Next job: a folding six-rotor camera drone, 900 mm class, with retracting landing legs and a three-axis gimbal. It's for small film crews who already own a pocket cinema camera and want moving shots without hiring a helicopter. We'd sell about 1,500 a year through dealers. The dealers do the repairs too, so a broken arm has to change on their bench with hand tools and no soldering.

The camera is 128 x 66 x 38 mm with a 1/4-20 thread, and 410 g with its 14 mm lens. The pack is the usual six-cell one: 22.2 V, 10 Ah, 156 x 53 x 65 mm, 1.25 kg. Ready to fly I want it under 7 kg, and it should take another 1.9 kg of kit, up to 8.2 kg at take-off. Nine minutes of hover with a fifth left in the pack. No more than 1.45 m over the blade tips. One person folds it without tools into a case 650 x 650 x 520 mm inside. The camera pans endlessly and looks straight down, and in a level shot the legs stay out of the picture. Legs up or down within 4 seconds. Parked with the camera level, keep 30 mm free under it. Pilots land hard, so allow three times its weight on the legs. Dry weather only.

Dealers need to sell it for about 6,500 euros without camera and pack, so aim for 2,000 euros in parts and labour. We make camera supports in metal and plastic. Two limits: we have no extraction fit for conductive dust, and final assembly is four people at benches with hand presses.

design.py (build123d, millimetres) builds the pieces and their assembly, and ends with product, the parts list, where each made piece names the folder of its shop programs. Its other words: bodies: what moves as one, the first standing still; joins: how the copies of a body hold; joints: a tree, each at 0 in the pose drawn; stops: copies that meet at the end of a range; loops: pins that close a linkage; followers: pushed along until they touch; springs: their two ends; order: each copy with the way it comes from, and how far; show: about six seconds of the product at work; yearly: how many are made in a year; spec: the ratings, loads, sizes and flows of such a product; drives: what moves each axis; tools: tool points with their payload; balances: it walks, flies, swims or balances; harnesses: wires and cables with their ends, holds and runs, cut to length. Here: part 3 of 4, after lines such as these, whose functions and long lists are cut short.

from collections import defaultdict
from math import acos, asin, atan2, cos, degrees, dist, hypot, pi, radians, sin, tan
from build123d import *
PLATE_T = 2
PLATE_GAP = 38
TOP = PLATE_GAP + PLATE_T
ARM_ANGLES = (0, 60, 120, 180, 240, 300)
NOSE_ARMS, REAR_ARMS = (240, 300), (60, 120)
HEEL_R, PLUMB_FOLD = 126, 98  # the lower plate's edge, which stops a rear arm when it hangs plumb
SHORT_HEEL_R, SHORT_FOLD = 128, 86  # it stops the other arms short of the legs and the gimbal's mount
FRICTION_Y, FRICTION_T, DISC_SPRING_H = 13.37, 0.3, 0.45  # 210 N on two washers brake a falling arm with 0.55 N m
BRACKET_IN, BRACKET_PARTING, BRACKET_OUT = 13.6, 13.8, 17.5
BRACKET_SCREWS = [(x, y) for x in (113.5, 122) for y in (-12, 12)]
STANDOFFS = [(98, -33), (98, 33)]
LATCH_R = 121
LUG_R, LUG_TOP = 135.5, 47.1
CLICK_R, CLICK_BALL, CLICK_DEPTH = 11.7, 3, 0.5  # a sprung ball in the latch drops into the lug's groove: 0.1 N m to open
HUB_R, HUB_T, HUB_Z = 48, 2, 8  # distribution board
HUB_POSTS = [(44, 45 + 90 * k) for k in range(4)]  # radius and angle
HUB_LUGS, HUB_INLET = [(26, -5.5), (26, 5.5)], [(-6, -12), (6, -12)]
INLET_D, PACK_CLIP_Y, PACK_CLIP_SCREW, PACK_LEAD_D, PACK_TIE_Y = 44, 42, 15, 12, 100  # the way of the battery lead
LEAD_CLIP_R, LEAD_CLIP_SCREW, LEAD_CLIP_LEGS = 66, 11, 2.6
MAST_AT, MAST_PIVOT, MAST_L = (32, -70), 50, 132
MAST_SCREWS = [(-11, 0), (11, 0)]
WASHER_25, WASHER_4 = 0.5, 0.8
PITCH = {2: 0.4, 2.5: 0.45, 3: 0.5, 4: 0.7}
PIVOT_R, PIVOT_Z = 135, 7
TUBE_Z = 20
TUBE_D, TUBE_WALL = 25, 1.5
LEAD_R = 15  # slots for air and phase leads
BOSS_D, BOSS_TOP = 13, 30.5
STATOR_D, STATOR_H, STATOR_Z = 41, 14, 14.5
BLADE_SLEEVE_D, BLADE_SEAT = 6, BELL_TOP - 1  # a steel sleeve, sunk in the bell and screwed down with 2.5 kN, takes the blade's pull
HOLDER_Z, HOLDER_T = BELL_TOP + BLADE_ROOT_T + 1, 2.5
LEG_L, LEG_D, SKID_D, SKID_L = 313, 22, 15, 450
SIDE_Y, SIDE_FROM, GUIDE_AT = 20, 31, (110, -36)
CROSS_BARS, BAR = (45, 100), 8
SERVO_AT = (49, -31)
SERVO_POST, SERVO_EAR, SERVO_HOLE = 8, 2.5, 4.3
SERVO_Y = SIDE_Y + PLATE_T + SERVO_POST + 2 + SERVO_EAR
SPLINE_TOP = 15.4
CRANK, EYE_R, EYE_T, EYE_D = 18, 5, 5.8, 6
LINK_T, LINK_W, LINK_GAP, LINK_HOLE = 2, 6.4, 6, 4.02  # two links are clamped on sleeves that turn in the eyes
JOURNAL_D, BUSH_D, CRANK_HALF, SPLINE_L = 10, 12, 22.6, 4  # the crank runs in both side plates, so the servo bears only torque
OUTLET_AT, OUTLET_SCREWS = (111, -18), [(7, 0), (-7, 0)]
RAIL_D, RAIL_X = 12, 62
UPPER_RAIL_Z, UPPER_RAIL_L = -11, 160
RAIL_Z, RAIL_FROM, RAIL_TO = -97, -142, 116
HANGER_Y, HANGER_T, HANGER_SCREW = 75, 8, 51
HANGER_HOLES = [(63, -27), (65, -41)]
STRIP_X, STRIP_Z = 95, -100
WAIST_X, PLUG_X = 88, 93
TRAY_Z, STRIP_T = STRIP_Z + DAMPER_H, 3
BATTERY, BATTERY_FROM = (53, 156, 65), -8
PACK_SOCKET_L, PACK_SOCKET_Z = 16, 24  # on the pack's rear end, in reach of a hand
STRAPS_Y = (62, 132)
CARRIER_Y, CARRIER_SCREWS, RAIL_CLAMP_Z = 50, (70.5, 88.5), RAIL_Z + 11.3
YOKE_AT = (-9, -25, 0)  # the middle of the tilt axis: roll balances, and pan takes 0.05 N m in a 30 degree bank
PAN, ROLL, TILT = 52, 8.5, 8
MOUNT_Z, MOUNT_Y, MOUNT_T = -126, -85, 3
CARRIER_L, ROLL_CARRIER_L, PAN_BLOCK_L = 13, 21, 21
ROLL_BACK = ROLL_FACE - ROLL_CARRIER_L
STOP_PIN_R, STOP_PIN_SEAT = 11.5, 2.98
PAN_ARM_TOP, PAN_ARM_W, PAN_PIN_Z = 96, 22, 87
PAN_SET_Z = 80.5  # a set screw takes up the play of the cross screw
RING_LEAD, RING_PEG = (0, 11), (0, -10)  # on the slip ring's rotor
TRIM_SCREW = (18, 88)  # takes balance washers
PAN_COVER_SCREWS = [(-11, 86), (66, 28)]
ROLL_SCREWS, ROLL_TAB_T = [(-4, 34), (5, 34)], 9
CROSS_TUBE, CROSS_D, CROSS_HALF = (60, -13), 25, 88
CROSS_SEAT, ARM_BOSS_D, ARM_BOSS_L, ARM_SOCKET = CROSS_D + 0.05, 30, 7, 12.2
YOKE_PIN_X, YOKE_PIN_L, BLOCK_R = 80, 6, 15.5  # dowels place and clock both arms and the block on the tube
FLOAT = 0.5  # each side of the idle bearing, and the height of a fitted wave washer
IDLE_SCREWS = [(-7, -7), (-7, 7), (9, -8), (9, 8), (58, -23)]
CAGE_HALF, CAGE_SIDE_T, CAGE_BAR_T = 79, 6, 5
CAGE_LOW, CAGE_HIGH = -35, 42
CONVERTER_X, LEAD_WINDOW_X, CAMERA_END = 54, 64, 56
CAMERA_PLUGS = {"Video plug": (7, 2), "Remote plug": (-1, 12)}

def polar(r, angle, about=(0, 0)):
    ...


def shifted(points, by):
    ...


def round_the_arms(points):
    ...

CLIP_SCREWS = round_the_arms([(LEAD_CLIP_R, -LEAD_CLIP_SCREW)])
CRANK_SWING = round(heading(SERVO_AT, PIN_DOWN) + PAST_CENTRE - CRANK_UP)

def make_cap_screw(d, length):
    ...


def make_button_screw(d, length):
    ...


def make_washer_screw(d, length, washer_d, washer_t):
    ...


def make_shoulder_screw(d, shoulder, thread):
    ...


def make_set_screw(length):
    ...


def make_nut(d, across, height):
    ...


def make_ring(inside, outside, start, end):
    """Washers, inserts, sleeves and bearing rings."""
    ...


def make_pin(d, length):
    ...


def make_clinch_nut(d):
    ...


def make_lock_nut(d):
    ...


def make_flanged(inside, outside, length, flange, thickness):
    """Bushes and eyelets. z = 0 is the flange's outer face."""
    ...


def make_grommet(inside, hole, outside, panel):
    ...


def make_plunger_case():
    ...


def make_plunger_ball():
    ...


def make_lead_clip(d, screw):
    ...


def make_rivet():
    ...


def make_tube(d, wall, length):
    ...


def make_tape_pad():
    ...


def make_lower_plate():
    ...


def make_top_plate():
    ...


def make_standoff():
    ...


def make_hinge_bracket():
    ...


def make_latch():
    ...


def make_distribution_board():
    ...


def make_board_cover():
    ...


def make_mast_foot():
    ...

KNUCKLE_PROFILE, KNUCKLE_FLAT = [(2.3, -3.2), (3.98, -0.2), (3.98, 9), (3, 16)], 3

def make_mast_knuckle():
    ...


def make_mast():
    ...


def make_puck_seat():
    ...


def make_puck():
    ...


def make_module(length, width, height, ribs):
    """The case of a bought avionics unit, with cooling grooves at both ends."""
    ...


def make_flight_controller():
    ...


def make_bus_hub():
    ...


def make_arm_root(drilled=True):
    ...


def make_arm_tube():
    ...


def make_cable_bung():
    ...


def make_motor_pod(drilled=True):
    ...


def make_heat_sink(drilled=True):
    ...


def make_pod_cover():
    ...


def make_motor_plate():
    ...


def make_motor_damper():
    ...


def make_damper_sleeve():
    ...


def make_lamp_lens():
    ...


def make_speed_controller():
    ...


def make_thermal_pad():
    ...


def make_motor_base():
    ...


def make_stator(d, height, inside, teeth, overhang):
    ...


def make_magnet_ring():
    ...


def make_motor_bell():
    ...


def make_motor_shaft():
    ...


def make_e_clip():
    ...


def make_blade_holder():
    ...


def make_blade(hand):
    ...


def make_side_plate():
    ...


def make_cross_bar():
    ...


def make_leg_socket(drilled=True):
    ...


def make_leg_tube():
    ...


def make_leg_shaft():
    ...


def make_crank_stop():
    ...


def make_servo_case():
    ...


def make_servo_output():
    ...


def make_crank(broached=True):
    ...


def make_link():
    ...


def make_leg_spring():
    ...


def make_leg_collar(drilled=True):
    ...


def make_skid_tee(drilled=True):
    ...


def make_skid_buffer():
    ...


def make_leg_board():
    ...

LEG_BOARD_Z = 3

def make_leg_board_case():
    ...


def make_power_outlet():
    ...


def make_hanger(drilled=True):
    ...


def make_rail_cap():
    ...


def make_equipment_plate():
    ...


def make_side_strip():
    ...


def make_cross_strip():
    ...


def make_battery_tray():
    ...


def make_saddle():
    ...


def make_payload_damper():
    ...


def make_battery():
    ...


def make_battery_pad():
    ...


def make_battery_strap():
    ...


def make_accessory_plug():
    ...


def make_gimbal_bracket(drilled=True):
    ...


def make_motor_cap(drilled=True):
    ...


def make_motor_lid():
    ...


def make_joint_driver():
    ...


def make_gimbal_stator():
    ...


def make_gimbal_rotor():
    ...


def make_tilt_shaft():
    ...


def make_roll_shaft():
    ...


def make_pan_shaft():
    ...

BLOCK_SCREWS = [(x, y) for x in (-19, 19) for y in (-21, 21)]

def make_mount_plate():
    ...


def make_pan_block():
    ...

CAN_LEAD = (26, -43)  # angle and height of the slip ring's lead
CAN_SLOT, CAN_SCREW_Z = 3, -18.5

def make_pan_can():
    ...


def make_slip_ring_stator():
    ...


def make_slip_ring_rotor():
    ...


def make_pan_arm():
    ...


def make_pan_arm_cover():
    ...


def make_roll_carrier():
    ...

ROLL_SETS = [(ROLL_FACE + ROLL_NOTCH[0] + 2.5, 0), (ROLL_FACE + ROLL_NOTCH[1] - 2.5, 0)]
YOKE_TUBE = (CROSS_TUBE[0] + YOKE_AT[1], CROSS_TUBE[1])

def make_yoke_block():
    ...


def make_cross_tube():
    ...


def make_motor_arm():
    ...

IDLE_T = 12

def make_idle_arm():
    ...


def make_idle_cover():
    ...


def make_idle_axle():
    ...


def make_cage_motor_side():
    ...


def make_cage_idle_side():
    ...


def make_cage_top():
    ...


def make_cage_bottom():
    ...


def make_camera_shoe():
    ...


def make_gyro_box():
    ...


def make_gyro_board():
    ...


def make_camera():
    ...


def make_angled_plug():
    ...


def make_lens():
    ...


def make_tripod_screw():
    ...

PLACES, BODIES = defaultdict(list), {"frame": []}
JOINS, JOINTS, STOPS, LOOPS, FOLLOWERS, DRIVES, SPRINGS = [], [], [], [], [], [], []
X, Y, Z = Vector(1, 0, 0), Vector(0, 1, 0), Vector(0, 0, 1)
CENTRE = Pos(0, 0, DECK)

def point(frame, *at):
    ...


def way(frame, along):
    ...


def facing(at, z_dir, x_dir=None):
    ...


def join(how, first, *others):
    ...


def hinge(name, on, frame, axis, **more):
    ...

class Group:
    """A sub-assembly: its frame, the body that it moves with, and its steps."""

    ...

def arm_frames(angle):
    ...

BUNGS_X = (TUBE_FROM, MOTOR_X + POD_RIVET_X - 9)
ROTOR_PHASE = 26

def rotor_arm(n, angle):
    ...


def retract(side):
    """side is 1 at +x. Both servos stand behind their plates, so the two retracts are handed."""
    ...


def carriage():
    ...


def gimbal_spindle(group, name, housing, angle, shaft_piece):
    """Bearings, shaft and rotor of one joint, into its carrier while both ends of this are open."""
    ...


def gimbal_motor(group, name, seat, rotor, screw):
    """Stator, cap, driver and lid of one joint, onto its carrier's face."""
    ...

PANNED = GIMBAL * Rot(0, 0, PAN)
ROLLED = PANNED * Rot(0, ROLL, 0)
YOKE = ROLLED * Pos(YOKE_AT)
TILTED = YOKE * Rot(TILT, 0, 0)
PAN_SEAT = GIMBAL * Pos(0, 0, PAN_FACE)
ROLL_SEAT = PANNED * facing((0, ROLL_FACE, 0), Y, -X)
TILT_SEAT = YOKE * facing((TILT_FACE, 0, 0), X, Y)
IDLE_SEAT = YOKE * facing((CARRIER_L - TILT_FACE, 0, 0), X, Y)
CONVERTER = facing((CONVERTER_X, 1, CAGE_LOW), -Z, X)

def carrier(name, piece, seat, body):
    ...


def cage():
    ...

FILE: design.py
def gimbal():
    y, z = CROSS_TUBE
    yoke = Group("yoke", ROLLED, "roll")
    tube = yoke.put("Cross tube", Pos(YOKE_AT) * facing((0, y, z), X, Y))
    block = yoke.put("Yoke block", along=X, travel=110)
    join("press", *yoke.several("Yoke pin", [(0, YOKE_TUBE[0])], z - BLOCK_R, -Z, flipped=True), block)
    join("press", *yoke.several("Stop pin", [(0, STOP_PIN_R)], ROLL_BACK - 10, Y), block)
    yoke.frame = YOKE
    motor_arm, housing = carrier("tilt", "Motor arm", TILT_SEAT, "roll")
    rotor = gimbal_spindle(motor_arm, "tilt", housing, 90 + TILT, "Tilt shaft")
    yoke.take(motor_arm, X, 30)
    yoke.take(cage(), -X, 30)
    join("glue", tube, block, "Motor arm-1", "Idle arm-1")
    for side, arm in ((1, "Motor arm-1"), (-1, "Idle arm-1")):
        join("press", *yoke.several("Yoke pin", [(side * YOKE_PIN_X, y)], z - ARM_BOSS_D / 2, -Z, flipped=True), arm)
        join("press", *yoke.several("Cable bush", [CROSS_TUBE], side * CROSS_HALF + 1, X * side), arm)
    yoke.frame = IDLE_SEAT
    yoke.put("Idle cover", Pos(0, 0, -IDLE_T), -Z)
    yoke.screws("Cap screw M2x5", IDLE_SCREWS, -IDLE_T - 1.5, -Z)
    yoke.frame = TILTED
    gimbal_motor(yoke, "tilt", TILT_SEAT * Rot(0, 0, 90), rotor, "Button screw M2.5x25")
    yoke.several("Set screw M3x4", [(CAGE_HALF - CAGE_SIDE_T / 2, 0)], -7.3, -Y, "tilt")

    yoke.frame, yoke.body = PANNED, "pan"
    roll_carrier, housing = carrier("roll", "Roll carrier", ROLL_SEAT, "pan")
    rotor = gimbal_spindle(roll_carrier, "roll", housing, 90 + ROLL, "Roll shaft")
    yoke.several("Bearing wave washer", [(0, 0)], ROLL_BACK - FLOAT, Y, "roll")
    yoke.take(roll_carrier, Y, 30)
    gimbal_motor(yoke, "roll", ROLL_SEAT * Rot(0, 0, 180), rotor, "Button screw M2.5x25")
    yoke.frame = ROLLED
    yoke.screws("Set screw M3x4", ROLL_SETS, 7.3, X, "roll")
    yoke.frame = PANNED
    arm = yoke.put("Pan arm")
    join("press", *yoke.several("Cable bush", [RING_LEAD], PAN_ARM_TOP - 3), arm)
    yoke.screws("Cap screw M3x14", ROLL_SCREWS, ROLL_BACK + ROLL_TAB_T, Y)

    mount, housing = carrier("pan", "Pan block", PAN_SEAT, "frame")
    mount.name = "gimbal"
    mount.put("Mount plate")
    mount.screws("Button screw M2.5x8", BLOCK_SCREWS, 0)
    rotor = gimbal_spindle(mount, "pan", housing, PAN, "Pan shaft")
    can = mount.put("Pan can", Rot(0, 0, CAN_LEAD[0]), -Z, 60)
    join("glue", can, "Pan block-1")
    gimbal_motor(mount, "pan", PAN_SEAT, rotor, "Button screw M2.5x30")
    mount.put("Pan spacer", Pos(0, 0, -PAN_BLOCK_L), -Z, 60, "pan")
    mount.step([mount.place("Slip ring stator"), mount.place("Slip ring rotor", Rot(0, 0, PAN), "pan")], -Z, 50)
    mount.frame = PAN_SEAT * Rot(0, 0, CAN_LEAD[0])
    mount.screws("Set screw M3x3", [(0, CAN_LEAD[1])], 19, Y)
    mount.screws("Set screw M3x3", [(0, CAN_SCREW_Z)], -12.97, -Y)
    join("press", *mount.several("Cable bush", [(0, CAN_LEAD[1])], 16.1, X), can)
    mount.take(yoke, -Z, 40)
    mount.frame, mount.body = PANNED, "pan"
    mount.screws("Cap screw M3x18", [(0, PAN_PIN_Z)], 2.5 - PAN_ARM_W / 2, -X)
    mount.screws("Button screw M3x5", [TRIM_SCREW], 2.5 - PAN_ARM_W / 2, -X)
    mount.screws("Set screw M3x4", [(0, PAN_SET_Z)], 8, X)
    mount.put("Pan arm cover", facing((PAN_ARM_W / 2 - 1, 0, 0), X, Y), X)
    mount.screws("Cap screw M2x5", PAN_COVER_SCREWS, PAN_ARM_W / 2, X)
    hinge("pan", "frame", PAN_SEAT, Z)
    hinge("roll", "pan", ROLL_SEAT, Z, range=[-40 - ROLL, 40 - ROLL])
    hinge("tilt", "roll", TILT_SEAT, Z, range=[-15 - TILT, 120 - TILT])
    return mount


MAST_HINGE = CENTRE * Pos(*MAST_AT, MAST_PIVOT)
PUCK_Z = MAST_L + 9

def top_deck():
    group = Group("top deck", CENTRE)
    plate = group.put("Top plate", Pos(0, 0, PLATE_GAP))
    foot = group.put("Mast foot", Pos(*MAST_AT, TOP))
    group.screws("Button screw M2.5x6", shifted(MAST_SCREWS, MAST_AT), PLATE_GAP, -Z)
    mast = Group("mast", MAST_HINGE, "mast")
    knuckle = mast.put("Mast knuckle")
    pole, seat = mast.put("Mast", Pos(0, 0, 6)), mast.put("Puck seat", Pos(0, 0, PUCK_Z))
    join("glue", pole, knuckle, seat)
    puck = mast.taped("Satellite puck", seat, Pos(0, 0, PUCK_Z))
    group.take(mast)
    group.screws("Cap screw M3x14", [(MAST_AT[1], MAST_PIVOT)], MAST_AT[0] + KNUCKLE_FLAT, X)
    group.several("Lock nut M3", [(MAST_AT[1], MAST_PIVOT)], MAST_AT[0] - 6.5, -X)
    group.taped("Bus hub", plate, BUS_HUB)
    hinge("mast", "frame", MAST_HINGE, -X, range=[0, 81.8], holds_by=[foot, knuckle])
    STOPS.extend([{"joint": "mast", "at": 0, "between": [knuckle, foot]}, {"joint": "mast", "at": 81.8, "between": [puck, plate]}])
    return group


PLATE_Y = -HANGER_Y - HANGER_T / 2
FLIGHT_CONTROLLER = facing((82, PLATE_Y - 1.5, -40), -Y, X)
DISPLAY_MODULE = facing((94, PLATE_Y, -44), Y, X)
TRANSMITTER = facing((-89, PLATE_Y, -31), Y, Z)
POWER_MODULE, INERTIAL_UNIT = Pos(-14, -82, 0), Pos(0, 74, 0) * Rot(0, 0, 90)
BUS_HUB, STATUS_LAMP = Pos(1, -56, TOP), facing((-3, -92, -PLATE_T), -Z, X)


def before_folding(n, angle):
    """The latch is open, the blades lie back along the arm, and a leg under it is lowered."""
    legs = {0: {"left crank": CRANK_SWING}, 180: {"right crank": CRANK_SWING}}.get(angle, {})
    return {f"latch {n}": 90, f"rotor {n}": (90 + angle - ROTOR_PHASE) % 360, f"blade {n}a": 85, f"blade {n}b": -85, **legs}


def arm_latch(main, n, root):
    main.put("Washer M4")
    main.put("Wave washer", Pos(0, 0, WASHER_4))
    knob, click = Group(f"latch {n}", main.frame, f"latch {n}"), f"click {n}"
    seated = Pos(CLICK_R, 0, LUG_TOP - TOP + CLICK_BALL / 2 - CLICK_DEPTH)
    latch = knob.put("Latch")
    case, ball = knob.step([knob.place("Plunger case", Pos(CLICK_R, 0, 8)), knob.place("Plunger ball", seated, click)], -Z, 20)
    join("press", case, latch)
    main.take(knob)
    main.put("Shoulder screw 5x10", Pos(0, 0, WASHER_4))
    hinge(knob.body, "frame", main.frame, Z, range=[0, 157.5], holds_by=[ball, root])
    JOINTS.append({"name": click, "type": "slide", "on": knob.body, "moves": click, "at": point(main.frame * seated, 0, 0, 0), "axis": [0, 0, 1], "range": [-0.1, 0.8]})
    FOLLOWERS.append({"joint": click, "between": [ball, root], "toward": -1})


def aircraft():
    main = Group("aircraft", CENTRE)
    plate = main.put("Lower plate")
    pack_screw = [(PACK_CLIP_SCREW, PACK_CLIP_Y)]
    for nut in main.several("Plate nut", CLIP_SCREWS, -PLATE_T, -Z) + main.several("Plate nut", pack_screw, 0):
        join("press", nut, plate)
    main.put("Plate grommet", Pos(0, 0, -PLATE_T))
    for n, angle in enumerate(ARM_ANGLES, 1):
        group = Group(f"bracket {n}", arm_frames(angle)[0])
        bracket = group.put("Hinge bracket")
        join("press", *group.several("Latch insert", [(LATCH_R, 0)], PLATE_GAP), bracket)  # knurled, and melted in
        join("press", *group.several("Pivot insert", [(PIVOT_R, PIVOT_Z)], BRACKET_IN + 4, Y), bracket)
        main.take(group)
    main.screws("Forming screw 2.5x8", round_the_arms(BRACKET_SCREWS), -PLATE_T, -Z)
    posts = [polar(*p) for p in HUB_POSTS]
    main.several("Standoff", round_the_arms(STANDOFFS), 0)
    main.screws("Button screw M2.5x6", round_the_arms(STANDOFFS), -PLATE_T, -Z)
    main.several("Board post", posts, 0)
    main.screws("Button screw M2.5x5", posts, -PLATE_T, -Z)
    for side in (1, -1):
        main.take(retract(side), -Z)
        main.screws("Button screw M2.5x8", [(side * x, y) for x in CROSS_BARS for y in (-8, 8)], 0)
        rail = main.put("Upper rail", facing((side * RAIL_X, -UPPER_RAIL_L / 2, UPPER_RAIL_Z), Z, Y), -Y, 180)
        hangers = [main.put("Hanger", Pos(0, end * HANGER_Y, 0) * Rot(0, 0, 90 - 90 * side), Y * end, 10) for end in (-1, 1)]
        join("glue", rail, *hangers)
        main.screws("Forming screw 2.5x8", [(side * HANGER_SCREW, y) for y in (-HANGER_Y, HANGER_Y)], 0)
        join("press", *main.several("Rail cap", [(side * RAIL_X, UPPER_RAIL_Z)], -UPPER_RAIL_L / 2, -Y, travel=9), rail)
        main.put("Equipment plate", facing((0, PLATE_Y - 0.75 + 0.75 * side, 0), Y * -side, X * side), -Y)
        main.screws("Forming screw 2.5x8", [(side * x, z) for x, z in HANGER_HOLES], PLATE_Y - 1.5, -Y)
    hub = Group("distribution", CENTRE)
    board = hub.put("Distribution board", Pos(0, 0, HUB_Z))
    for nut in hub.several("Clinch nut", round_the_arms(HUB_LUGS) + [(0, 0)], HUB_Z, -Z):
        join("press", nut, board)
    main.take(hub)
    main.screws("Button screw M2.5x5", posts, HUB_Z + HUB_T)
    main.put("Battery lead clip", facing((0, PACK_CLIP_Y, -PLATE_T), -Z, X), -Z)
    main.screws("Clip screw M4x8", pack_screw, -PLATE_T - LEAD_CLIP_LEGS, -Z)
    for piece, at in (("Power module", POWER_MODULE), ("Inertial unit", INERTIAL_UNIT), ("Status lamp", STATUS_LAMP)):
        main.taped(piece, plate, at)
    for piece, at in (("Flight controller", FLIGHT_CONTROLLER), ("Display module", DISPLAY_MODULE)):
        main.taped(piece, "Equipment plate-1", at)
    main.taped("Video transmitter", "Equipment plate-2", TRANSMITTER)
    roots = {}
    for n, angle in enumerate(ARM_ANGLES, 1):
        main.frame, frame, *_ = arm_frames(angle)
        arm, roots[n] = rotor_arm(n, angle)
        main.take(arm, X, 40)
        main.several("Disc spring", [(PIVOT_R, PIVOT_Z)], -BRACKET_OUT, -Y)
        main.screws("Pivot screw M4x35", [(PIVOT_R, PIVOT_Z)], -BRACKET_OUT - DISC_SPRING_H, -Y)
        fold = PLUMB_FOLD if angle in REAR_ARMS else SHORT_FOLD
        hinge(arm.body, "frame", frame, Y, range=[0, fold], after=before_folding(n, angle), holds_by=[f"Latch-{n}", roots[n]])
        STOPS.append({"joint": arm.body, "at": 0, "between": [roots[n], f"Hinge bracket-{n}"]})
        STOPS.append({"joint": arm.body, "at": fold, "between": [roots[n], plate]})
    main.frame = CENTRE
    main.step([main.place("Lead clip", Rot(0, 0, a) * Pos(LEAD_CLIP_R, 0, 0) * Rot(0, 0, -90)) for a in ARM_ANGLES], Z, 45)
    main.screws("Clip screw M4x8", CLIP_SCREWS, LEAD_CLIP_LEGS)
    main.screws("Lug screw M3x6", round_the_arms(HUB_LUGS), HUB_Z + HUB_T + 0.8)
    main.put("Board cover", Pos(0, 0, HUB_Z + HUB_T))
    main.several("Button screw M3x5", [(0, 0)], HUB_Z + HUB_T + 1.5)
    main.take(top_deck())
    main.screws("Forming screw 2.5x8", round_the_arms(BRACKET_SCREWS), TOP)
    main.screws("Button screw M2.5x6", round_the_arms(STANDOFFS), TOP)
    for n, angle in enumerate(ARM_ANGLES, 1):
        main.frame = arm_frames(angle)[0] * Pos(LATCH_R, 0, TOP)
        arm_latch(main, n, roots[n])
    main.frame = CENTRE
    main.take(carriage(), -Z)
    main.screws("Forming screw 2.5x8", [(s * (STRIP_X + u), y) for s in (1, -1) for u in (-3, 3) for y in (-HANGER_Y, HANGER_Y)], STRIP_Z - STRIP_T, -Z)
    main.take(gimbal(), -Z)
    main.screws("Forming screw 2.5x8", [(s * x, MOUNT_Y + y) for s in (1, -1) for x in CARRIER_SCREWS for y in (-CARRIER_Y, CARRIER_Y)], MOUNT_Z - MOUNT_T, -Z)
    join("glue", main.put("Accessory plug", Pos(PLUG_X, 0, STRIP_Z - STRIP_T), X, 30), "Side strip-1")  # its tail is taped on
    top = TRAY_Z + STRIP_T
    pack = Group("pack", CENTRE * Pos(0, BATTERY_FROM, top))
    battery = pack.put("Battery")
    join("glue", pack.put("Battery pad", facing((0, 0, 22), -Y, X), -Y), battery)
    main.take(pack, Y, 220)
    for y in STRAPS_Y:
        strap = main.place("Battery strap", Pos(0, y, top))
        main.steps.append({"put": [strap], "in_place": "threaded"})
        join("tie", strap, battery)  # drawn tight and closed by hook and loop
    return main.steps


ORDER = aircraft()


# Wiring where it runs inside
# 22.2 V from the pack, 46 A in hover and 135 A at peak, to the distribution board, and from there:
#   by six arm leads (7.7 A, peak 22.5 A) to the speed controllers, which drive the rotors without sensors;
#   by fuses to the power module and the accessory plug (2 A), the leg board (2.5 A), the gimbal and the video transmitter (1 A), and the XT60 outlet (7 A).
# The rotors have no fuse, as one that blew would drop the aircraft. The flight controller lands on low voltage; the pack is charged off board.
# 7.4 V, 0.7 A from the power module, along the CAN cables: flight controller, inertial unit, puck, lamp, display module.
# 6 V, 3 A from each of the leg board's two converters: one servo each, with its own potentiometer. The board's logic has its own 3.3 V from the pack.
# The video goes from the camera by HDMI to the converter under the cage, and as composite through the gyro board, the joint drivers and the slip ring
# to the display module and the transmitter. The converter is fed from the gimbal's 22.2 V; the camera runs on its own battery.
# The three joint drivers are alike, so the onward socket of the last one, at the tilt joint, stays empty.
# 3.3 V on each joint driver: its encoder and, at the tilt joint, the gyro. Each driver's bridge feeds its stator through three pins.
# There are no brakes and no stop button: the pilot disarms by radio and unplugs the pack.
HARNESSES = []
GIMBAL_BUS = (("VBAT", "red", 0.5), ("GND", "black", 0.5), ("CANH", "yellow", 0.05), ("CANL", "black", 0.05), ("VIDEO", "white", 0.02), ("GND", "grey", 0.02))


def socket(board, ref, **more):
    return {"board": board, "ref": ref, **more}


def port(on, by, frame, at, out, row=None, **more):
    return {"on": on, "by": by, "at": point(frame, *at), "out": way(frame, out), **({"row": way(frame, row)} if row else {}), **more}


def held(frame, at, along, **how):
    return {**how, "at": point(frame, *at), "along": way(frame, along)}


def run(frame, *via, **more):
    return {"via": [point(frame, *v) if isinstance(v, tuple) else v for v in via], **more}


def cores(size, rows, start="a", end="b"):
    return [[net, f"{start}.{k}", f"{end}.{k}", f"{size} {colour}", amps] for k, (net, colour, amps) in enumerate(rows, 1)]


def pair(size, net, amps, colours=("red", "black")):
    return cores(size, zip((net, "GND"), colours, (amps, amps)))


def cable(kind, d, rows, start="a", end="b", pins_on=0):
    return {"kind": kind, "d": d, "from": start, "to": end, "cores": [[net, str(k), str(k + pins_on), colour, amps] for k, (net, colour, amps) in enumerate(rows, 1)]}


def harness(name, after, ends, runs, wires=(), holds=None, cables=()):
    HARNESSES.append({"name": name, "after": after, "ends": ends, "holds": holds or {}, "runs": runs, "wires": list(wires), "cables": list(cables)})


def wire_arm(n, angle):
    sector, arm, pod, _ = arm_frames(angle)
    controller, lugs = f"Speed controller-{n}", [f"Lug screw M3x6-{2 * n - 1 + k}" for k in (0, 1)]
    ends = {pole: port(lug, "ring M3", sector, (*at, HUB_Z + HUB_T), X, after=lug, fitted_in_place=True) for pole, lug, at in zip(("plus", "minus"), lugs, HUB_LUGS)}
    ends.update(pod=socket(controller, "J1", out=way(pod, Z)), signal=socket("Distribution board-1", f"J2{n}", after=lugs[0], fitted_in_place=True))
    holds = {name: held(arm, (x + 2.5, 0, TUBE_Z), -X, by=f"Cable bung-{2 * n - 1 + k}") for k, (name, x) in enumerate(zip(("root", "tip"), BUNGS_X))}
    holds["fork"] = held(sector, (LEAD_CLIP_R, 0, 4.2), -X, by=f"Lead clip-{n}", after=f"Lead clip-{n}")
    runs = [["pod", 47, "tip"], run(sector, "tip", 264, "root", cover="braid"), run(sector, "root", 108, (112, 0, 24), (99, 15, 28), (86, 18, 18), "fork", cover="braid"),
            ["fork", 33, "plus"], ["fork", 33, "minus"], ["fork", 19, "signal"]]
    wires = [["VBAT", "plus.1", "pod.1", "AWG16 silicone red", 10], ["GND", "minus.1", "pod.2", "AWG16 silicone black", 10]]
    signal = cable("2x0.05 twisted pair flex cable", 1.7, ((f"PWM{n}>PWM", "orange", 0.01), ("GND", "brown", 0.01)), "signal", "pod", 2)
    harness(f"Arm {n}", controller, ends, runs, wires, holds, [signal])
    ends = {"a": port(f"Rotor stator-{n}", "lead", pod, (LEAD_R, 0, STATOR_Z - 1.8), -Z, Y, pitch=3), "b": socket(controller, "J2", out=way(pod, Z))}
    harness(f"Motor {n}", controller, ends, [run(pod, "a", 68, (14, 8, 1), (6, 10, -1), (3.5, -1, -1), (8, -11, 0), (15, -6, 0), "b")], cores("AWG16 silicone", [(phase, "black", 12) for phase in "UVW"]))


def wire_supply():
    hub = "Distribution board-1"
    mouth = (0, BATTERY_FROM + BATTERY[1] + PACK_SOCKET_L, TRAY_Z + STRIP_T + PACK_SOCKET_Z)
    pack = port("Battery-1", "bullet", CENTRE, mouth, Y, X, pitch=12, amps=150, mm2=8.7, keyed="7 mm anti-spark pin and socket", after="Battery strap-2")
    holds = {"clip": held(CENTRE, (0, PACK_CLIP_Y, -PLATE_T - PACK_LEAD_D / 2 - 1.2), Y, by="Battery lead clip-1", after="Battery lead clip-1"),
             "tie": held(CENTRE, (0, PACK_TIE_Y, -PLATE_T - PACK_LEAD_D / 2), Y, tie="Lower plate-1")}
    harness("Battery", "@distribution", {"a": socket(hub, "J1", out=[0, 0, -1]), "b": pack},
            [run(CENTRE, "a", 69, (0, 8, -13), "clip", 60, "tie", 200, (0, 170, -6), (0, 215, -20), (0, 220, -52), "b", cover="braid")], pair("AWG8 silicone", "VBAT", 50), holds)
    outlet = port("Power outlet-1", "solder", CENTRE, (OUTLET_AT[0] - 11, 31, OUTLET_AT[1]), -X, Z, pitch=5)
    harness("Outlet", "@distribution", {"a": socket(hub, "J3", out=[0, 0, 1]), "b": outlet}, [run(CENTRE, "a", 105, (52, 28, 25), (72, 38, 2), (82, 35, -15), "b")], pair("AWG18 silicone", "OUTLET", 5))
    module = port("Power module-1", "lead", CENTRE * POWER_MODULE, (-19.75, 4, 7), -X, Y)
    harness("Avionics supply", "Power module-1", {"a": socket(hub, "J4"), "b": module}, [run(CENTRE, "a", 80, (-56, -42, 6), (-52, -68, 4), "b", cover="twisted")], pair("AWG26 silicone", "AVIONICS", 0.3))
    tail = port("Accessory plug-1", "lead", CENTRE, (PLUG_X, -46, STRIP_Z - STRIP_T - 2.2), -Y, X, after="Accessory plug-1")
    harness("Accessory", "Display module-1", {"a": socket(hub, "J6", keyed="like outlets"), "b": tail},
            [run(CENTRE, "a", 140, (0, -57, 0), (20, -56, -20), (56, -62, -42), "tie", 62, (84, -64, -92), (87, -61, -108), "b", cover="twisted")], pair("AWG26 silicone", "SPARE", 1.5),
            {"tie": held(CENTRE, (78, 1.3 + HANGER_T / 2 - HANGER_Y, -72), (0.6, 0, -0.8), tie="Hanger-1")})


def wire_legs():
    board, under = "Leg board-1", -PLATE_T - 1.6
    harness("Leg supply", "@distribution", {"a": socket("Distribution board-1", "J7", keyed="like outlets"), "b": socket(board, "J4")},
            [run(CENTRE, "a", 130, (11, -57, 0), (30, -50, -20), (70, -38, -42), "b", cover="twisted")], pair("AWG24 silicone", "LEGS>VBAT", 0.7, ("orange", "blue")))
    for k, (side, hand) in enumerate(((1, "left"), (-1, "right")), 1):
        servo = port(f"Servo case-{k}", "lead", CENTRE, (side * (SERVO_AT[0] + 30.3), SERVO_Y + 22, SERVO_AT[1]), X * side, Y)
        holds = {"tie": held(CENTRE, (side * (SIDE_FROM - 5), 0, under), -Y, by="tape", on="Lower plate-1")}
        over, on = [(side * 92, 54, -22), (side * 76, 48, -18), (side * 50, 46, -18), (side * 28, 30, -7), "tie"], [140, (29, -32, -10), (52, -36, -40), (82, -32, -60)]
        if side < 0:
            holds["tape"] = held(CENTRE, (0, -40, under), X, by="tape", on="Lower plate-1")
            on = [60, (-24, -30, -5), "tape", 155, (50, -44, -44), (90, -36, -68)]
        harness(f"{hand.capitalize()} servo", "@distribution", {"a": servo, "b": socket(board, f"J{k}", keyed="marked left and right")}, [run(CENTRE, "a", 130, *over, *on, "b")],
                holds=holds, cables=[cable("3x0.2 flex cable", 2.8, ((hand.upper(), "orange", 0.01), (f"+6V{hand[0].upper()}", "red", 1), ("RETURN", "brown", 1)))])


def controller_port(side, v, by="JST GH 4", level=9.5):
    """A socket in the flight controller's right or left end."""
    return port("Flight controller-1", by, CENTRE * FLIGHT_CONTROLLER, (27 * side, v, level), X * side, Y, keyed="like bus sockets")


def bus_cable(name, after, a, b, *via, holds=None):
    rows = (("+7V4", "red", 0.7), ("GND", "black", 0.7), ("CANH", "yellow", 0.05), ("CANL", "green", 0.05))
    harness(name, after, {"a": a, "b": b}, [run(CENTRE, "a", *via, "b")], holds=holds, cables=[cable("4x0.08 twisted pair cable", 3, rows)])


def wire_avionics():
    def can(unit, frame, at, out, row):
        return port(f"{unit}-1", "JST GH 4", CENTRE * frame, at, out, row, keyed="like bus sockets")

    signals = [(f"PWM{n}", ("blue", "orange")[n % 2], 0.01) for n in range(1, 7)] + [("GND", "brown", 0.06)]
    harness("Motor signals", "Display module-1", {"a": controller_port(1, 11, "JST GH 7", 6), "b": socket("Distribution board-1", "J2")},
            [run(CENTRE, "a", 125, (122, -78, -20), (100, -58, -10), (74, -41, 2), "b")], cores("AWG28 silicone", signals))
    harness("Leg command", "Display module-1", {"a": controller_port(1, 0, "JST GH 3", 6), "b": socket("Leg board-1", "J3", keyed="marked in")},
            [run(CENTRE, "a", 115, (134, -66, -30), (134, -38, -34), (114, -30, -40), "b", cover="twisted")], [["GEAR", "a.1", "b.1", "AWG26 silicone orange", 0.01], ["GND", "a.3", "b.3", "AWG26 silicone blue", 0.01]])
    bus_cable("Display bus", "Display module-1", controller_port(1, -11, level=6), can("Display module", DISPLAY_MODULE, (6, 12, 7.5), Y, X), 75, (126, -84, -64), (112, -76, -80))
    bus_cable("Controller bus", "Display module-1", controller_port(-1, 12), can("Power module", POWER_MODULE, (19.75, 6, 7), X, Y), 125, (32, -80, -24), (8, -61, -6), (16, -62, 9), (22, -70, 8))
    bus_cable("Lamp bus", "Display module-1", controller_port(-1, 0), port("Status lamp-1", "lead", CENTRE * STATUS_LAMP, (11, 0, 6.5), X, Y), 58, (32, -94, -26))
    bus_cable("Hub bus", "@top deck", can("Power module", POWER_MODULE, (19.75, -6, 7), X, Y), can("Bus hub", BUS_HUB, (-7, -9, 5.5), -Y, X), 80, (20, -90, 20), (0, -91, 38))
    bus_cable("Inertial bus", "@top deck", can("Bus hub", BUS_HUB, (0, 9, 5.5), Y, X), can("Inertial unit", INERTIAL_UNIT, (-20.65, 0, 23), -X, Y), 105, (0, -20, 42), (0, 20, 26))
    bus_cable("Puck bus", "@top deck", port("Satellite puck-1", "lead", MAST_HINGE, (0, -35, PUCK_Z + 6.5), -Y, X), can("Bus hub", BUS_HUB, (7, -9, 5.5), -Y, X),
              125, (32, -117, 183), (32, -92, 145), "tie", 85, (28, -84, 62), (14, -86, 48), holds={"tie": held(MAST_HINGE, (0, -3.6, 45), -Z, tie="Mast-1")})
    for k, (v, tip, via) in enumerate(((2, (10, -108, -86.5), ((135, -96, -58), (112, -110, -82))), (-6, (WAIST_X + 2, 20, -98.5), ((132, -88, -62), (104, -58, -88)))), 1):
        along, strip = (-X, "Cross strip-1") if k == 1 else (Y, "Side strip-1")
        harness(f"Aerial {k}", "Accessory plug-1", {"a": controller_port(1, v, "lead", 13), "b": port(strip, "open", CENTRE, tip, -along)}, [run(CENTRE, "a", 185 - 25 * k, *via, "tape", 35, "b")],
                holds={"tape": held(CENTRE, tuple(Vector(tip) - along * 35), along, by="tape", on=strip)}, cables=[{"kind": "white coax", "d": 1.4, "from": "a", "to": "b"}])


def video_port(unit, frame, at, by="JST GH 2"):
    """A socket in the lid of the display module or the transmitter."""
    return port(f"{unit}-1", by, CENTRE * frame, (*at, 13), Z, X, keyed="marked")


def wire_video():
    ends = {"a": video_port("Display module", DISPLAY_MODULE, (-6, -6)), "b": video_port("Video transmitter", TRANSMITTER, (-8, 0))}
    harness("Video", "Video transmitter-1", ends, [run(CENTRE, "a", 140, (80, -48, -30), (45, -64, -24), "tape", 100, (-45, -62, -24), (-80, -48, -34), "b")],
            holds={"tape": held(CENTRE, (-22, -71, -PLATE_T - 1.2), -X, by="tape", on="Lower plate-1")}, cables=[cable("75 ohm coax", 1.8, GIMBAL_BUS[4:])])
    ends = {"a": socket("Distribution board-1", "J8", keyed="like outlets"), "b": video_port("Video transmitter", TRANSMITTER, (8, 0), "JST PH 2")}
    harness("Video supply", "Video transmitter-1", ends, [run(CENTRE, "a", 90, (-66, -22, 10), (-74, -38, 0), (-86, -46, -18), "b", cover="braid")], pair("AWG26 silicone", "SENDER", 0.15))


def wire_gimbal():
    tilt, roll, pan = (f"Joint driver-{k}" for k in (1, 2, 3))
    ends = {"a": socket("Distribution board-1", "J5", keyed="like outlets"), "c": controller_port(-1, -12), "d": video_port("Display module", DISPLAY_MODULE, (-6, 6)),
            "b": socket(pan, "J1", keyed="like bus sockets", after="@gimbal")}
    runs = [run(CENTRE, "a", 110, (-10, -58, 0), (0, -80, -30), "fork", cover="twisted"), run(CENTRE, "c", 50, (36, -96, -48), "fork", cover="twisted"), run(CENTRE, "fork", 60, (18, -123, -92), "b", cover="brown tape"),
            run(CENTRE, "d", 120, (76, -52, -52), (48, -66, -50), (26, -96, -44), "fork")]
    wires = pair("AWG28 silicone", "GIMBAL>VBAT", 0.8, ("yellow", "black")) + cores("AWG28 silicone", GIMBAL_BUS, "c")[2:4]
    harness("Gimbal supply", "Display module-1", ends, runs, wires, {"fork": held(CENTRE, (20, -112, -62), (0, -0.4, -1))}, [cable("75 ohm coax", 1.8, GIMBAL_BUS[4:], "d", "b", 4)])
    bus = [cable("6x0.05 twisted pair robot cable", 2.6, GIMBAL_BUS)]
    brushes = port("Slip ring stator-1", "lead", PAN_SEAT * Rot(0, 0, CAN_LEAD[0]), (16, 0, CAN_LEAD[1]), X, Z, pitch=0.7)
    harness("Pan", "@yoke", {"a": socket(pan, "J2", keyed="like bus sockets"), "b": brushes}, [run(PAN_SEAT, "a", 135, (50, 20, 10), (58, 20, -8), (46, 21, -36), "b")], cables=bus)
    rings = port("Slip ring rotor-1", "lead", PANNED, (*RING_LEAD, PAN_ARM_TOP), -Z, X, pitch=0.7)
    channel = [(2, 26, 88), (3, 48, 76), (3, 56, 57), (3, 68, 45), (3, 88, 45), (14, 114, 36)]
    harness("Roll", "@yoke", {"a": rings, "b": socket(roll, "J1", keyed="like bus sockets", fitted_in_place=True)}, [run(PANNED, "a", 158, *channel, "b")], cables=bus)
    y, z = CROSS_TUBE
    harness("Tilt", "Pan arm-1", {"a": socket(roll, "J2", keyed="like bus sockets"), "b": socket(tilt, "J1", keyed="like bus sockets")},
            [run(YOKE, "a", 110, (34, 137, -34), (32, 105, -26), "tie", 112, (98, 68, 0), (113, 42, 14), "b")],
            holds={"tie": held(YOKE, (45, y + CROSS_D / 2 + 1.6, z), X, tie="Cross tube-1")}, cables=bus)
    gyro = (("+3V3", "red", 0.01), ("GND", "black", 0.1), ("SDA", "blue", 0.01), ("SCL", "grey", 0.01), ("RECORD", "brown", 0.01), ("VIDEO", "white", 0.02), ("VBAT", "orange", 0.07))
    holds = {"arm": held(YOKE, (-91.2, 30, 0), -Y, tie="Idle arm-1"), "cage": held(TILTED, (-75.8, 0, -18), -Z, by="glue", on="Cage idle side-1", after="@gyro")}
    ends = {"a": socket(tilt, "J3", fitted_in_place=True, after="Motor lid-1"), "b": socket("Gyro board-1", "J1", after="@gyro"),
            "strip": held(YOKE, (-70, y, z), -X, by="strip", body="roll")}  # the cores go on without their jacket through the hollow axle, where they twist
    runs = [run(YOKE, "a", 218, (112, 44, -15), (94, y, z), (0, y, z), "strip"), run(YOKE, "strip", 62, (-88, y, z), (-92, 46, -3), "arm", cover="braid"),
            run(YOKE, "arm", 65, (-92.5, 6, 0), (-84, 0, 0), "cage", 25, "b", cover="twisted")]
    harness("Gyro", "Cable bush-2", ends, runs, cores("AWG32 PTFE", gyro, "strip"), holds, [cable("7x0.035 PTFE cable", 2.4, gyro, "a", "strip")])
    feed = port("Video converter-1", "lead", TILTED * CONVERTER, (-18, 9, 3), -X, Y, pitch=0.9)
    harness("Converter", "Camera shoe-1", {"a": socket("Gyro board-1", "J2"), "b": feed}, [run(TILTED, "a", 55, "tape", 28, "b")],
            holds={"tape": held(TILTED, (-YOKE_AT[0], -8, CAGE_LOW - 1.4), X, by="tape", on="Cage bottom-1")}, cables=[cable("4x0.05 twisted pair cable", 2.2, (gyro[1], *gyro[4:]))])
    for (piece, (y, z)), name, kind, length in zip(CAMERA_PLUGS.items(), ("Camera video", "Camera remote"), ("thin HDMI cable", "thin remote cable"), (29, 40)):
        ends = {"a": port("Video converter-1", "lead", TILTED, (LEAD_WINDOW_X, y, CAGE_LOW), Z, Y), "b": port(f"{piece}-1", "lead", TILTED, (CAMERA_END + 7, y, z - 9), -Z, Y)}
        harness(name, "Camera shoe-1", ends, [["a", length, "b"]], cables=[{"kind": kind, "d": 2.5, "from": "a", "to": "b", "amps": 0.05}])


for number, direction in enumerate(ARM_ANGLES, 1):
    wire_arm(number, direction)
wire_supply()
wire_legs()
wire_avionics()
wire_video()
wire_gimbal()
CARBON = "phenolic laminate"
NYLON, ALUMINIUM = "PA6-GF30", "aluminium 6061-T6"
BLACK, BLUE, WEAVE, ANODISED, SILVER = "#242726 plastic", "#22b4d8 plastic", "#2a2e2c plastic", "#232625 anodised", "#a9adad paint"
OUTRUNNER = "frameless outrunner motor 4114, 400 rpm/V, 22.2 V 500 W: wound stator and magnet ring"
GIMBAL_MOTOR = "frameless gimbal motor 3507, 24 V 0.15 N m: wound stator and magnet cup"
SERVO = "hobby servo standard 65 g, digital, metal gears, 6 V 2.8 N m"
CAMERA = "pocket cinema camera 128 x 66 x 38 with its battery and a 14 mm Micro Four Thirds lens"
SLIP_RING = "through-bore slip ring 8 x 32, 6 circuits of 2 A"
PLUNGER = "press-in spring ball plunger 4 x 5 with collar, 3 mm ball, 3 to 6 N"
MOTOR_MOUNT = "bonded grommet mount for a 4.6 mm hole in a 1.5 mm panel, on a double-flanged sleeve M2.5 x 7"


def made(folder, material, finish):
    return {"folder": folder, "material": material, "finish": finish}


def bought(name, material=None, finish=None, grams=None, **more):
    return {"bought": name, **({"material": material, "finish": finish, "grams": grams} if material else {}), **more}


def thread(male, d, start, end, at=(0, 0), pitch=None):
    return {"male": male, "d": d, "pitch": pitch or PITCH[d], "from": [*at, start], "to": [*at, end]}


def spin(turns):
    return {f"rotor {n}": 360 * turns * arm_frames(angle)[3] for n, angle in enumerate(ARM_ANGLES, 1)}


def legs(swing):
    return {"left crank": swing, "right crank": swing}


def copies(name, piece):
    return [at * piece for at in PLACES[name]]


if __name__ == "__main__":
    assembly = Compound(children=[
        *copies("Lower plate", make_lower_plate()),  # Lower plate
        *copies("Hinge bracket", make_hinge_bracket()),  # Hinge bracket
        *copies("Side plate", make_side_plate()),  # Side plate
        *copies("Crank", make_crank()),  # Crank
        *copies("Leg shaft", make_leg_shaft()),  # Leg shaft
        *copies("Leg tube", make_leg_tube()),  # Leg tube
        *copies("Leg socket", make_leg_socket()),  # Leg socket
        *copies("Leg collar", make_leg_collar()),  # Leg collar
        *copies("Skid tee", make_skid_tee()),  # Skid tee
        *copies("Skid", make_tube(SKID_D, TUBE_WALL, SKID_L)),  # Skid
        *copies("Skid buffer", make_skid_buffer()),  # Skid buffer
        *copies("Link", make_link()),  # Link
        *copies("Cross bar", make_cross_bar()),  # Cross bar
        *copies("Leg board", make_leg_board()),  # Leg board
        *copies("Leg board case", make_leg_board_case()),  # Leg board case
        *copies("Upper rail", make_tube(RAIL_D, TUBE_WALL, UPPER_RAIL_L)),  # Upper rail
        *copies("Hanger", make_hanger()),  # Hanger
        *copies("Rail cap", make_rail_cap()),  # Rail cap
        *copies("Equipment plate", make_equipment_plate()),  # Equipment plate
        *copies("Distribution board", make_distribution_board()),  # Distribution board
        *copies("Tape pad", make_tape_pad()),  # Tape pad
        *copies("Arm tube", make_arm_tube()),  # Arm tube
        *copies("Cable bung", make_cable_bung()),  # Cable bung
        *copies("Arm root", make_arm_root()),  # Arm root
        *copies("Motor pod", make_motor_pod()),  # Motor pod
        *copies("Heat sink", make_heat_sink()),  # Heat sink
        *copies("Lamp lens", make_lamp_lens()),  # Lamp lens
        *copies("Thermal pad", make_thermal_pad()),  # Thermal pad
        *copies("Speed controller", make_speed_controller()),  # Speed controller
        *copies("Pod cover", make_pod_cover()),  # Pod cover
        *copies("Motor base", make_motor_base()),  # Motor base
        *copies("Motor bell", make_motor_bell()),  # Motor bell
        *copies("Motor shaft", make_motor_shaft()),  # Motor shaft
        *copies("Motor plate", make_motor_plate()),  # Motor plate
        *copies("Blade anticlockwise", make_blade(1)),  # Blade anticlockwise
        *copies("Blade holder", make_blade_holder()),  # Blade holder
        *copies("Blade clockwise", make_blade(-1)),  # Blade clockwise
        *copies("Arm root blue", make_arm_root()),  # Arm root blue
        *copies("Motor pod blue", make_motor_pod()),  # Motor pod blue
        *copies("Blade holder blue", make_blade_holder()),  # Blade holder blue
        *copies("Board cover", make_board_cover()),  # Board cover
        *copies("Top plate", make_top_plate()),  # Top plate
        *copies("Mast foot", make_mast_foot()),  # Mast foot
        *copies("Mast knuckle", make_mast_knuckle()),  # Mast knuckle
        *copies("Mast", make_mast()),  # Mast
        *copies("Puck seat", make_puck_seat()),  # Puck seat
        *copies("Latch", make_latch()),  # Latch
        *copies("Battery tray", make_battery_tray()),  # Battery tray
        *copies("Payload rail", make_tube(RAIL_D, TUBE_WALL, RAIL_TO - RAIL_FROM)),  # Payload rail
        *copies("Saddle", make_saddle()),  # Saddle
        *copies("Gimbal bracket", make_gimbal_bracket()),  # Gimbal bracket
        *copies("Cross strip", make_cross_strip()),  # Cross strip
        *copies("Side strip", make_side_strip()),  # Side strip
        *copies("Cross tube", make_cross_tube()),  # Cross tube
        *copies("Yoke block", make_yoke_block()),  # Yoke block
        *copies("Motor arm", make_motor_arm()),  # Motor arm
        *copies("Cage bottom", make_cage_bottom()),  # Cage bottom
        *copies("Cage motor side", make_cage_motor_side()),  # Cage motor side
        *copies("Cage idle side", make_cage_idle_side()),  # Cage idle side
        *copies("Cage top", make_cage_top()),  # Cage top
        *copies("Gyro box", make_gyro_box()),  # Gyro box
        *copies("Gyro board", make_gyro_board()),  # Gyro board
        *copies("Camera shoe", make_camera_shoe()),  # Camera shoe
        *copies("Idle arm", make_idle_arm()),  # Idle arm
        *copies("Idle axle", make_idle_axle()),  # Idle axle
        *copies("Idle cover", make_idle_cover()),  # Idle cover
        *copies("Tilt shaft", make_tilt_shaft()),  # Tilt shaft
        *copies("Roll shaft", make_roll_shaft()),  # Roll shaft
        *copies("Motor cap", make_motor_cap()),  # Motor cap
        *copies("Joint driver", make_joint_driver()),  # Joint driver
        *copies("Motor lid", make_motor_lid()),  # Motor lid
        *copies("Roll carrier", make_roll_carrier()),  # Roll carrier
        *copies("Pan arm", make_pan_arm()),  # Pan arm
        *copies("Pan block", make_pan_block()),  # Pan block
        *copies("Mount plate", make_mount_plate()),  # Mount plate
        *copies("Pan can", make_pan_can()),  # Pan can
        *copies("Pan shaft", make_pan_shaft()),  # Pan shaft
        *copies("Pan arm cover", make_pan_arm_cover()),  # Pan arm cover
        *copies("Battery pad", make_battery_pad()),  # Battery pad
        *copies("Plate nut", make_clinch_nut(4)),  # Plate nut
        *copies("Latch insert", make_ring(4, 5, -6, 0)),  # Latch insert
        *copies("Pivot insert", make_ring(4, 5, -4, 0)),  # Pivot insert
        *copies("Standoff", make_standoff()),  # Standoff
        *copies("Board post", make_nut(2.5, 5, HUB_Z)),  # Board post
        *copies("Power outlet", make_power_outlet()),  # Power outlet
        *copies("Servo case", make_servo_case()),  # Servo case
        *copies("Servo output", make_servo_output()),  # Servo output
        *copies("Nut M2.5", make_nut(2.5, 5, 2)),  # Nut M2.5
        *copies("Servo post", make_nut(2.5, 5, SERVO_POST)),  # Servo post
        *copies("Servo grommet", make_grommet(3.3, SERVO_HOLE, 6.5, SERVO_EAR)),  # Servo grommet
        *copies("Servo eyelet", make_flanged(2.6, 3.3, 6, 5.5, 0.5)),  # Servo eyelet
        *copies("Crank bush", make_flanged(JOURNAL_D + 0.02, BUSH_D + 0.04, 3.5, 15, 1)),  # Crank bush
        *copies("Guide pad", make_ring(3, 8, 0, 6.5)),  # Guide pad
        *copies("Link sleeve", make_ring(4.05, EYE_D - 0.03, 0, LINK_GAP)),  # Link sleeve
        *copies("Cap screw M4x16", make_cap_screw(4, 16)),  # Cap screw M4x16
        *copies("Lock nut M4", make_lock_nut(4)),  # Lock nut M4
        *copies("Leg sleeve", make_ring(6.1, 9, 0, 6.5)),  # Leg sleeve
        *copies("Leg spring", make_leg_spring()),  # Leg spring
        *copies("Crank stop", make_crank_stop()),  # Crank stop
        *copies("Board spacer", make_ring(2.7, 5, 0, LEG_BOARD_Z)),  # Board spacer
        *copies("Nut M3", make_nut(3, 5.5, 2.4)),  # Nut M3
        *copies("Clinch nut", make_clinch_nut(3)),  # Clinch nut
        *copies("Power module", make_module(39.5, 27.6, 9.8, 8)),  # Power module
        *copies("Inertial unit", make_module(41.3, 30.5, 26.3, 8)),  # Inertial unit
        *copies("Status lamp", make_module(22, 22, 9, 3)),  # Status lamp
        *copies("Flight controller", make_flight_controller()),  # Flight controller
        *copies("Display module", make_module(36, 24, 11, 6)),  # Display module

        *copies("Rivet", make_rivet()),  # Rivet
        *copies("Bearing 684 outer ring", make_ring(6, 9, 0, 4)),  # Bearing 684 outer ring
        *copies("Bearing 684 inner ring", make_ring(4, 5.6, 0, 4)),  # Bearing 684 inner ring
        *copies("Rotor stator", make_stator(STATOR_D, STATOR_H, BOSS_D, 18, 1.8)),  # Rotor stator
        *copies("Magnet ring", make_magnet_ring()),  # Magnet ring
        *copies("Shim", make_ring(4.1, 5.6, 0, 0.5)),  # Shim
        *copies("Shaft clip", make_e_clip()),  # Shaft clip
        *copies("Motor damper", make_motor_damper()),  # Motor damper
        *copies("Damper sleeve", make_damper_sleeve()),  # Damper sleeve
        *copies("Blade sleeve", make_ring(3.1, BLADE_SLEEVE_D - 0.02, 0, HOLDER_Z + HOLDER_T - BLADE_SEAT)),  # Blade sleeve
        *copies("Blade washer", make_ring(6.1, 10, 0, 0.5)),  # Blade washer
        *copies("Blade wave washer", make_ring(6.2, 11, 0, FLOAT)),  # Blade wave washer
        *copies("Friction washer", make_ring(4.2, 9, 0, FRICTION_T)),  # Friction washer
        *copies("Disc spring", make_ring(4.2, 8, 0, DISC_SPRING_H)),  # Disc spring
        *copies("Plunger case", make_plunger_case()),  # Plunger case
        *copies("Plunger ball", make_plunger_ball()),  # Plunger ball
        *copies("Lead clip", make_lead_clip(6, LEAD_CLIP_SCREW)),  # Lead clip
        *copies("Battery lead clip", make_lead_clip(PACK_LEAD_D, PACK_CLIP_SCREW)),  # Battery lead clip
        *copies("Plate grommet", make_grommet(INLET_D - 4, INLET_D, INLET_D + 5, PLATE_T)),  # Plate grommet
        *copies("Washer M4", make_ring(4.3, 9, 0, WASHER_4)),  # Washer M4
        *copies("Satellite puck", make_puck()),  # Satellite puck
        *copies("Lock nut M3", make_lock_nut(3)),  # Lock nut M3
        *copies("Bus hub", make_bus_hub()),  # Bus hub
        *copies("Video transmitter", make_module(44, 26, 11, 7)),  # Video transmitter
        *copies("Video converter", make_module(36, 26, 6, 6)),  # Video converter
        *copies("Wave washer", make_ring(5.3, 9, 0, 0.5)),  # Wave washer
        *copies("Payload damper", make_payload_damper()),  # Payload damper
        *copies("Stop pin", make_pin(3, 12)),  # Stop pin
        *copies("Bearing 688 outer ring", make_ring(11, 16, 0, 5)),  # Bearing 688 outer ring
        *copies("Bearing 688 inner ring", make_ring(8, 10.6, 0, 5)),  # Bearing 688 inner ring
        *copies("Camera", make_camera()),  # Camera
        *copies("Lens", make_lens()),  # Lens
        *copies("Video plug", make_angled_plug()),  # Video plug
        *copies("Remote plug", make_angled_plug()),  # Remote plug
        *copies("Cable bush", make_ring(4.6, 6.4, 0, 3)),  # Cable bush
        *copies("Gimbal rotor", make_gimbal_rotor()),  # Gimbal rotor
        *copies("Encoder magnet", make_pin(4, 2.5)),  # Encoder magnet
        *copies("Yoke pin", make_pin(3, YOKE_PIN_L)),  # Yoke pin
        *copies("Bearing wave washer", make_ring(8.1, 10.6, 0, FLOAT)),  # Bearing wave washer
        *copies("Gimbal stator", make_gimbal_stator()),  # Gimbal stator
        *copies("Pan spacer", make_ring(8.1, 10, -10, 0)),  # Pan spacer
        *copies("Slip ring stator", make_slip_ring_stator()),  # Slip ring stator
        *copies("Slip ring rotor", make_slip_ring_rotor()),  # Slip ring rotor
        *copies("Accessory plug", make_accessory_plug()),  # Accessory plug
        *copies("Battery", make_battery()),  # Battery
        *copies("Battery strap", make_battery_strap()),  # Battery strap
        *copies("Forming screw 2.5x8", make_button_screw(2.5, 8)),  # Forming screw 2.5x8
        *copies("Button screw M2.5x6", make_button_screw(2.5, 6)),  # Button screw M2.5x6
        *copies("Button screw M2.5x5", make_button_screw(2.5, 5)),  # Button screw M2.5x5
        *copies("Servo screw M2.5x10", make_washer_screw(2.5, 10, 6, WASHER_25)),  # Servo screw M2.5x10
        *copies("Button screw M3x5", make_button_screw(3, 5)),  # Button screw M3x5
        *copies("Button screw M3x8", make_button_screw(3, 8)),  # Button screw M3x8
        *copies("Button screw M2.5x12", make_button_screw(2.5, 12)),  # Button screw M2.5x12
        *copies("Shoulder screw 4x4", make_shoulder_screw(4, 4, 4.5)),  # Shoulder screw 4x4
        *copies("Shoulder screw 4x3", make_shoulder_screw(4, 3, 4)),  # Shoulder screw 4x3
        *copies("Button screw M2.5x8", make_button_screw(2.5, 8)),  # Button screw M2.5x8
        *copies("Forming screw 2.5x12", make_button_screw(2.5, 12)),  # Forming screw 2.5x12
        *copies("Cap screw M2x4", make_cap_screw(2, 4)),  # Cap screw M2x4
        *copies("Button screw M2.5x20", make_button_screw(2.5, 20)),  # Button screw M2.5x20
        *copies("Blade screw M3x14", make_washer_screw(3, 14, 9, WASHER_4)),  # Blade screw M3x14
        *copies("Pivot screw M4x35", make_button_screw(4, 35)),  # Pivot screw M4x35
        *copies("Clip screw M4x8", make_washer_screw(4, 8, 9, WASHER_4)),  # Clip screw M4x8
        *copies("Lug screw M3x6", make_button_screw(3, 6)),  # Lug screw M3x6
        *copies("Cap screw M3x14", make_cap_screw(3, 14)),  # Cap screw M3x14
        *copies("Shoulder screw 5x10", make_shoulder_screw(5, 10, 8)),  # Shoulder screw 5x10
        *copies("Forming screw 2.5x10", make_button_screw(2.5, 10)),  # Forming screw 2.5x10
        *copies("Button screw M3x6", make_button_screw(3, 6)),  # Button screw M3x6
        *copies("Cap screw M2x10", make_cap_screw(2, 10)),  # Cap screw M2x10
        *copies("Tripod screw", make_tripod_screw()),  # Tripod screw
        *copies("Set screw M3x3", make_set_screw(3)),  # Set screw M3x3
        *copies("Cap screw M2x5", make_cap_screw(2, 5)),  # Cap screw M2x5
        *copies("Button screw M2.5x25", make_button_screw(2.5, 25)),  # Button screw M2.5x25
        *copies("Set screw M3x4", make_set_screw(4)),  # Set screw M3x4
        *copies("Button screw M2.5x30", make_button_screw(2.5, 30)),  # Button screw M2.5x30
        *copies("Cap screw M3x18", make_cap_screw(3, 18)),  # Cap screw M3x18
    ])

product = {
    "name": "Folding camera hexacopter",
    "yearly": 1500,  # professional aircraft, sold with this gimbal
    "pieces": {
        "Lower plate": made("lower_plate", CARBON, WEAVE),
        "Hinge bracket": made("hinge_bracket", NYLON, BLACK),
        "Side plate": made("side_plate", CARBON, WEAVE),
        "Crank": made("crank", ALUMINIUM, ANODISED),
        "Leg shaft": made("leg_shaft", "stainless steel 303", "stainless steel"),
        "Leg tube": made("leg_tube", CARBON, WEAVE),
        "Leg socket": made("leg_socket", "aluminium A380", "#303432 paint"),
        "Leg collar": made("leg_collar", NYLON, BLACK),
        "Skid tee": made("skid_tee", "aluminium A380", "#303432 paint"),
        "Skid": made("skid", ALUMINIUM, ANODISED),  # a landing on one end puts 118 MPa on it
        "Skid buffer": made("skid_buffer", "silicone", "black rubber"),
        "Link": made("link", "stainless steel 304", "stainless steel"),
        "Cross bar": made("cross_bar", ALUMINIUM, ANODISED),
        "Leg board": made("leg_board", "FR4", "green"),
        "Leg board case": made("leg_board_case", "PC-ABS V0", BLACK),
        "Upper rail": made("upper_rail", CARBON, WEAVE),
        "Hanger": made("hanger", NYLON, BLACK),
        "Rail cap": made("rail_cap", "silicone", "black rubber"),
        "Equipment plate": made("equipment_plate", CARBON, WEAVE),
        "Distribution board": made("distribution_board", "FR4", "green"),
        "Tape pad": made("tape_pad", "foam", "#9a7b55 foam"),
        "Arm tube": made("arm_tube", CARBON, WEAVE),
        "Cable bung": made("cable_bung", "foam", "black foam"),
        "Arm root": made("arm_root", NYLON, BLACK),
        "Motor pod": made("motor_pod", NYLON, BLACK),
        "Heat sink": made("heat_sink", "aluminium A380", "#303432 paint"),
        "Lamp lens": made("lamp_lens", "PC", "clear"),
        "Thermal pad": made("thermal_pad", "silicone", "grey rubber"),
        "Speed controller": made("speed_controller", "FR4", "green"),
        "Pod cover": made("pod_cover", CARBON, WEAVE),
        "Motor base": made("motor_base", ALUMINIUM, ANODISED),
        "Motor bell": made("motor_bell", ALUMINIUM, "#4b4f4e anodised"),
        "Motor shaft": made("motor_shaft", "stainless steel 303", "stainless steel"),
        "Motor plate": made("motor_plate", CARBON, WEAVE),
        "Blade anticlockwise": made("blade_anticlockwise", NYLON, "#55595a plastic"),
        "Blade holder": made("blade_holder", NYLON, BLACK),
        "Blade clockwise": made("blade_clockwise", NYLON, "#55595a plastic"),
        "Arm root blue": made("arm_root", NYLON, BLUE),
        "Motor pod blue": made("motor_pod", NYLON, BLUE),
        "Blade holder blue": made("blade_holder", NYLON, BLUE),
        "Board cover": made("board_cover", "PC-ABS V0", BLACK),
        "Top plate": made("top_plate", CARBON, WEAVE),
        "Mast foot": made("mast_foot", ALUMINIUM, ANODISED),
        "Mast knuckle": made("mast_knuckle", ALUMINIUM, ANODISED),
        "Mast": made("mast", ALUMINIUM, "aluminium"),
        "Puck seat": made("puck_seat", ALUMINIUM, "aluminium"),
        "Latch": made("latch", NYLON, BLUE),
        "Battery tray": made("battery_tray", CARBON, WEAVE),
        "Payload rail": made("payload_rail", CARBON, WEAVE),
        "Saddle": made("saddle", NYLON, BLACK),
        "Gimbal bracket": made("gimbal_bracket", NYLON, BLACK),
        "Cross strip": made("cross_strip", CARBON, WEAVE),
        "Side strip": made("side_strip", CARBON, WEAVE),
        "Cross tube": made("cross_tube", ALUMINIUM, ANODISED),
        "Yoke block": made("yoke_block", ALUMINIUM, ANODISED),
        "Motor arm": made("motor_arm", ALUMINIUM, ANODISED),
        "Cage bottom": made("cage_bottom", ALUMINIUM, ANODISED),
        "Cage motor side": made("cage_motor_side", ALUMINIUM, ANODISED),
        "Cage idle side": made("cage_idle_side", ALUMINIUM, ANODISED),
        "Cage top": made("cage_top", ALUMINIUM, ANODISED),
        "Gyro box": made("gyro_box", "PC-ABS V0", BLACK),
        "Gyro board": made("gyro_board", "FR4", "green"),
        "Camera shoe": made("camera_shoe", ALUMINIUM, ANODISED),
        "Idle arm": made("idle_arm", ALUMINIUM, ANODISED),
        "Idle axle": made("idle_axle", "stainless steel 303", "stainless steel"),
        "Idle cover": made("idle_cover", "PC-ABS V0", BLACK),
        "Tilt shaft": made("tilt_shaft", "stainless steel 303", "stainless steel"),
        "Roll shaft": made("roll_shaft", "stainless steel 303", "stainless steel"),
        "Motor cap": made("motor_cap", "aluminium A380", "#303432 paint"),
        "Joint driver": made("joint_driver", "FR4", "green"),
        "Motor lid": made("motor_lid", ALUMINIUM, ANODISED),
        "Roll carrier": made("roll_carrier", ALUMINIUM, ANODISED),
        "Pan arm": made("pan_arm", ALUMINIUM, ANODISED),
        "Pan block": made("pan_block", ALUMINIUM, ANODISED),
        "Mount plate": made("mount_plate", CARBON, WEAVE),
        "Pan can": made("pan_can", ALUMINIUM, ANODISED),
        "Pan shaft": made("pan_shaft", "stainless steel 303", "stainless steel"),
        "Pan arm cover": made("pan_arm_cover", ALUMINIUM, ANODISED),
        "Battery pad": made("battery_pad", "foam", "#8f866f foam"),
        "Plate nut": bought("CLINCH M4"),  # a knurled broaching nut
        "Latch insert": bought("INSERT M4x6"),
        "Pivot insert": bought("INSERT M4x4"),
        "Standoff": bought("waisted standoff M2.5 x 38, tapped both ends", "aluminium", ANODISED, 1.7, threads=[thread(False, 2.5, 0, 5), thread(False, 2.5, PLATE_GAP, PLATE_GAP - 5)]),
        "Board post": bought("hexagon standoff M2.5 x 8, tapped through", "brass", "nickel", 1.1, threads=[thread(False, 2.5, 0, HUB_Z)]),
        "Power outlet": bought("XT60 panel socket", "PA6", BLACK, 9, threads=[thread(False, 2.5, 0, 6, at) for at in OUTLET_SCREWS]),
        "Servo case": bought(SERVO, "PA6-GF30", BLACK, 63.8),
        "Servo output": bought(SERVO, "steel", "steel", 1.2, threads=[thread(False, 3, SPLINE_TOP, SPLINE_TOP - 5.3)]),
        "Nut M2.5": bought("ISO4032 M2.5"),
